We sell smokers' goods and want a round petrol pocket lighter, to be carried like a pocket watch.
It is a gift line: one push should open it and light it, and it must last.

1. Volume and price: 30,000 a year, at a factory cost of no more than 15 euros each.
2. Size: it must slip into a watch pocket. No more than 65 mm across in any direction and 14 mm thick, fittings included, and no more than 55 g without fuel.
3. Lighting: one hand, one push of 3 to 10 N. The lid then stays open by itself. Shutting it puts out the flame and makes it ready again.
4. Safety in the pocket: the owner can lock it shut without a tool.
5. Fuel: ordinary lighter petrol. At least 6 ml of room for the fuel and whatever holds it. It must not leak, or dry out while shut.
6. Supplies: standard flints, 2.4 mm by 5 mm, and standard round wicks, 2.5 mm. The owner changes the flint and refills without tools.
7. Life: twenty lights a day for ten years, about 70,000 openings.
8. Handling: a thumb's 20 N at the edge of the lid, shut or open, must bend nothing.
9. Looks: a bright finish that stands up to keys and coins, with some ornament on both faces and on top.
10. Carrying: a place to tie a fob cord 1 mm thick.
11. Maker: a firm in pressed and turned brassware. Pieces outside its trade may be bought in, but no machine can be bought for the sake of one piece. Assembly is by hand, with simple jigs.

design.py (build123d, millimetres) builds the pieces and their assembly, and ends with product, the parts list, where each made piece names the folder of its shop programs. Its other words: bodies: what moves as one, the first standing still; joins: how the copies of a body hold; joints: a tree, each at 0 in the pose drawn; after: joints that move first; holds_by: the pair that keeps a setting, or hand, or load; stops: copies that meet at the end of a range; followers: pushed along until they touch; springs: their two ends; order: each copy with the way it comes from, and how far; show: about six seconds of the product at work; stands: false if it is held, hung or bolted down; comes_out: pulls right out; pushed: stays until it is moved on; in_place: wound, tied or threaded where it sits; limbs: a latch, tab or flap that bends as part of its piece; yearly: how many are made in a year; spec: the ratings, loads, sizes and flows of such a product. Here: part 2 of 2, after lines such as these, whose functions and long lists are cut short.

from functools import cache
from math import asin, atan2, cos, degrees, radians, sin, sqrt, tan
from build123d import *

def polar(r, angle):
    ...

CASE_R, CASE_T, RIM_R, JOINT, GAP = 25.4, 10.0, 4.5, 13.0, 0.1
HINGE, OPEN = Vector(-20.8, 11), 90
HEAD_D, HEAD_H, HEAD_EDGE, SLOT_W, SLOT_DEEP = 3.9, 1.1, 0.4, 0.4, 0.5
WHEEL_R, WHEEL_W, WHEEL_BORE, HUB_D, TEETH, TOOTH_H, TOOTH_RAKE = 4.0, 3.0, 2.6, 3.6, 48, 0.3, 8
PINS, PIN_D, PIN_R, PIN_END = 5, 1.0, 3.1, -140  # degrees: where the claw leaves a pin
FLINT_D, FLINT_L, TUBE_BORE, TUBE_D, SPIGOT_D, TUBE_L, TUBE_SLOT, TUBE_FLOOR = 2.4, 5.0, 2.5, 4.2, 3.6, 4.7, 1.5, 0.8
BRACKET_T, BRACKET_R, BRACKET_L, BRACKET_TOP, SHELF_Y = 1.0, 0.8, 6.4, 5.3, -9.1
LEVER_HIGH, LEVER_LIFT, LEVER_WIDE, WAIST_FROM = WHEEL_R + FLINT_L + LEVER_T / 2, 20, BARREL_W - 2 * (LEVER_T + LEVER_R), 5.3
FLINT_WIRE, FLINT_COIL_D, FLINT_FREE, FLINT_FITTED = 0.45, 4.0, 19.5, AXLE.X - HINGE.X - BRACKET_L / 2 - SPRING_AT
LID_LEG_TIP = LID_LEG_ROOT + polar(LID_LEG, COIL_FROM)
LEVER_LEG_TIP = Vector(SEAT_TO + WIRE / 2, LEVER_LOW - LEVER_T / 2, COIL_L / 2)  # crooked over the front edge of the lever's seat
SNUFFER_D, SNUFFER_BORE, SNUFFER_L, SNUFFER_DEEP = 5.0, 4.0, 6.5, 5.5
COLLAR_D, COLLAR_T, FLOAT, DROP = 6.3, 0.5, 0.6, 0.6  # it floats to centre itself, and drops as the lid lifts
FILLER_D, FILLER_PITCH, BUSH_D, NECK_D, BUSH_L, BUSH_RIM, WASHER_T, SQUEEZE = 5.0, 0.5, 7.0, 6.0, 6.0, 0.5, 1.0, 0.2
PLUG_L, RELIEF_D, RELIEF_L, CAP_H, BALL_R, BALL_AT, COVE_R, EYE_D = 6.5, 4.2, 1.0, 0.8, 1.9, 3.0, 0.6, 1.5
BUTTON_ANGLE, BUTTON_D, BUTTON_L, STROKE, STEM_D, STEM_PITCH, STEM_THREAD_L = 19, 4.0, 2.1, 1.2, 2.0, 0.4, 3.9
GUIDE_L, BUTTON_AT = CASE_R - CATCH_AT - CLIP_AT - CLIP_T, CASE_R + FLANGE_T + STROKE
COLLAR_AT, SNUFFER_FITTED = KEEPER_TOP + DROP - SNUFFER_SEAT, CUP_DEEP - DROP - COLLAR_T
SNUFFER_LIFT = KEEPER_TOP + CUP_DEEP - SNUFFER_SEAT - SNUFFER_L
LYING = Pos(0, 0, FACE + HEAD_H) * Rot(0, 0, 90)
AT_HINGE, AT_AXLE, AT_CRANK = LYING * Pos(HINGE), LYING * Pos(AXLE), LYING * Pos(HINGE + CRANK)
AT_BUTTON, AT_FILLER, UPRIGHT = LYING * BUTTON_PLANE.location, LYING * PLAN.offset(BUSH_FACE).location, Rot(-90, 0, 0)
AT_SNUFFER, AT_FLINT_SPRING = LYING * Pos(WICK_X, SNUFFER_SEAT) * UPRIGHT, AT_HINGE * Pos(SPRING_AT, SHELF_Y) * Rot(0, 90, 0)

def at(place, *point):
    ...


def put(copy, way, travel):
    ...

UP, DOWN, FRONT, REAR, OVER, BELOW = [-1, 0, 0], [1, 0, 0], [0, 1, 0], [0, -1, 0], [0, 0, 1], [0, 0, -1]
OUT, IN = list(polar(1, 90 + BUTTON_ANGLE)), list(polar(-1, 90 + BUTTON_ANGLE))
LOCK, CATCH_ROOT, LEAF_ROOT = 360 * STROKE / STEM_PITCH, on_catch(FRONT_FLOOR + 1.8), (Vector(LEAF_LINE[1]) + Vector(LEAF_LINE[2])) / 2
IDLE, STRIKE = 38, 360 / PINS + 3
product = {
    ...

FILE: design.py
    "joints": [
        {"name": "press", "type": "slide", "on": "case", "moves": "stem", "at": at(AT_BUTTON, 0, 0, CASE_R), "axis": IN, "range": [0, STROKE]},
        {"name": "lock", "type": "screw", "on": "stem", "moves": "button", "at": at(AT_BUTTON, 0, 0, BUTTON_AT), "axis": IN,
         "pitch": STEM_PITCH, "range": [0, LOCK]},
        # the button is needed only to open it; it shuts over the catch's lead-in and rests 0.2 mm up
        {"name": "lid", "type": "hinge", "on": "case", "moves": "lid", "at": at(AT_HINGE, 0, 0, 0), "axis": OVER, "range": [0, OPEN],
         "after": {"press": STROKE}, "holds_by": ["Catch-1", "Lid plate-1"]},
        {"name": "snuffer", "type": "slide", "on": "lid", "moves": "snuffer", "at": at(AT_SNUFFER, 0, 0, 0), "axis": UP, "range": [-DROP, SNUFFER_LIFT]},
        {"name": "claws", "type": "hinge", "on": "lid", "moves": "claws", "at": at(AT_CRANK, 0, 0, 0), "axis": OVER, "range": [-OPEN - 20, 0]},
        {"name": "wheel", "type": "hinge", "on": "case", "moves": "wheel", "at": at(AT_AXLE, 0, 0, 0), "axis": BELOW},
        {"name": "lever", "type": "hinge", "on": "case", "moves": "lever", "at": at(AT_HINGE, 0, 0, 0), "axis": OVER, "range": [0, LEVER_LIFT],
         "after": {"press": STROKE, "lid": OPEN, "wheel": STRIKE}},
        {"name": "flint", "type": "slide", "on": "case", "moves": "flint", "at": at(AT_AXLE, 0, WHEEL_R, 0), "axis": UP, "range": [0, TUBE_L + BRACKET_TOP - WHEEL_R],
         "after": {"press": STROKE, "lid": OPEN, "wheel": STRIKE, "lever": LEVER_LIFT}, "comes_out": True},
        {"name": "filler", "type": "screw", "on": "case", "moves": "filler", "at": at(AT_FILLER, 0, 0, 0), "axis": DOWN,
         "pitch": FILLER_PITCH, "range": [0, 360 * PLUG_L / FILLER_PITCH], "comes_out": True},
    ],
    "limbs": [{"name": "catch", "of": "Catch-1", "box": [[10, CATCH_ROOT.Y, -3], [25, 20, 3]], "at": at(LYING, CATCH_ROOT), "axis": OVER, "range": [0, 8]},
              {"name": "leaf", "of": "Claw spring-1", "box": [[-7, LEAF_ROOT.Y, -2], [7, 0, 2]], "at": at(AT_AXLE, LEAF_ROOT), "axis": OVER, "range": [-5, 6]}],
    "followers": [
        {"joint": "catch", "between": ["catch", "Button stem-1", "Lid plate-1"], "toward": -1},
        {"joint": "snuffer", "between": ["Snuffer-1", "Wick tube-1"], "toward": -1},
        # a ratchet: the claw is sprung against the pins that it draws, and the flint holds the wheel while the claw runs back
        {"joint": "claws", "between": ["Claw-1", "Spark wheel-1"], "toward": 1},
        {"joint": "leaf", "between": ["leaf", "Claw-1"], "toward": -1},
        {"joint": "wheel", "between": ["Spark wheel-1", "Claw-1"], "pushed": True},
    ],
    "stops": [
        {"joint": "press", "at": 0, "between": ["Clip-1", "Button bush-1"]},
        {"joint": "press", "at": STROKE, "between": ["Button-1", "Button bush-1"]},
        {"joint": "lock", "at": 0, "between": ["Button-1", "Button stem-1"]},
        {"joint": "lock", "at": LOCK, "between": ["Button-1", "Button bush-1"]},
        {"joint": "lid", "at": 0, "between": ["Lid-1", "Upper shell-1"]},
        {"joint": "lid", "at": OPEN, "between": ["Lid ear-1", "Deck-1"]},
        {"joint": "snuffer", "at": -DROP, "between": ["Snuffer-1", "Lid plate-1"]},
        {"joint": "snuffer", "at": SNUFFER_LIFT, "between": ["Snuffer-1", "Snuffer cup-1"]},
        {"joint": "lever", "at": 0, "between": ["Flint lever-1", "Flint-1"]},
        {"joint": "lever", "at": LEVER_LIFT, "between": ["Flint lever-1", "Claw-1"]},
    ],
    "springs": [{"copy": "Main spring-1", "from": ["lid", at(AT_HINGE, LID_LEG_TIP)], "to": ["lever", at(AT_HINGE, LEVER_LEG_TIP)]},
                {"copy": "Flint spring-1", "from": ["lever", at(AT_FLINT_SPRING, 0, 0, 0)], "to": ["case", at(AT_FLINT_SPRING, 0, 0, FLINT_FITTED)]},
                {"copy": "Snuffer spring-1", "from": ["snuffer", at(AT_SNUFFER, 0, 0, COLLAR_AT + COLLAR_T)],
                 "to": ["lid", at(AT_SNUFFER, 0, 0, SNUFFER_L + SNUFFER_LIFT)]}],
    "spec": {"size": [None, None, CASE_T + 2 * HEAD_H], "grams": 47,
             "work": [{"drive": "lid", "by": "spring", "out": "wheel", "travel": 360 / PINS}],
             "loads": [{"joint": "lid", "newton_metres": 0.8}, {"joint": "lever", "newton_metres": 0.2}],  # a thumb's 20 N, a fingernail's 10 N
             "hot": {"Wick-1": 900}},  # the flame, which burns for seconds above the tip; the wet wick stays cool
    "stands": False,  # it is held in the hand

    "order": [
        {"group": "deck", "steps": [{"put": ["Deck-1"]}, put("Catch-1", UP, 15), put("Rivet-1", DOWN, 5), put("Wick tube-1", UP, 5)]},
        {"group": "button", "steps": [{"put": ["Button-1"]}, put("Button stem-1", IN, 5)]},
        {"group": "snuffer", "steps": [{"put": ["Lid plate-1"]}, put("Snuffer-1", UP, 5), put("Snuffer spring-1", UP, 6), put("Snuffer cup-1", UP, 8)]},
        # the lid is plated once the ears and the lid plate are soldered in, before the rim plate goes on
        {"group": "lid", "steps": [{"put": ["Lid-1"]}, put("Lid ear-1", DOWN, 10), put("Lid ear-2", DOWN, 10), put("@snuffer", DOWN, 10), put("Rim plate-1", UP, 5)]},
        {"group": "lever", "steps": [{"put": ["Flint lever-1"]}, put("Hinge cover-1", REAR, 8),
                                     {"put": ["Main spring-1"], "path": [[-1, 2, 0], [-15, 0, 0]]}]},
        {"group": "works", "steps": [{"put": ["Wheel bracket-1"]}, put("Flint tube-1", UP, 5), put("Claw spring-1", FRONT, 12), put("Leaf rivet-1", DOWN, 5),
                                     put("Spark wheel-1", FRONT, 12), put("Wheel axle-1", BELOW, 10), {"put": ["Claw-1"], "path": [[1.6, 0, 0], [0, -20, 0]]},
                                     put("Flint-1", UP, 10), put("Flint spring-1", REAR, 5), put("@lever", REAR, 20), put("@lid", UP, 20),
                                     put("Hinge sleeve-1", OVER, 12), put("Claw pin-1", OVER, 12)]},
        {"put": ["Lower shell-1"]}, put("Rear band-1", OVER, 8), put("Front band-1", OVER, 8), put("Filler bush-1", OVER, 10), put("@deck", OVER, 12),
        put("Upper shell-1", OVER, 10), put("Button bush-1", OUT, 6),
        # the case is leak-tested and plated here; all that follows goes in cold
        {"put": ["Wick-1"], "in_place": "threaded"},
        {"put": ["Wadding-1"], "in_place": "threaded"},  # pushed through the filler in tufts
        put("Filler washer-1", DOWN, 3), put("Filler screw-1", DOWN, 10), put("@button", OUT, 10), put("Clip-1", list(polar(1, 180 + BUTTON_ANGLE)), 10),
        # last, with the lid open, the nib is set up or down with pliers to suit the catch
        put("@works", UP, 25), put("Axle screw-1", OVER, 6), put("Hinge post-1", BELOW, 12), put("Hinge screw-1", OVER, 6),
    ],
    "show": [{"move": {"press": STROKE}, "seconds": 0.8}, {"move": {"lid": IDLE}, "seconds": 0.5, "steady": True},
             {"move": {"lid": OPEN, "wheel": STRIKE}, "seconds": 0.7, "steady": True}, {"move": {"press": 0}, "seconds": 1.8}, {"move": {"lid": 0}, "seconds": 2.2}],
}
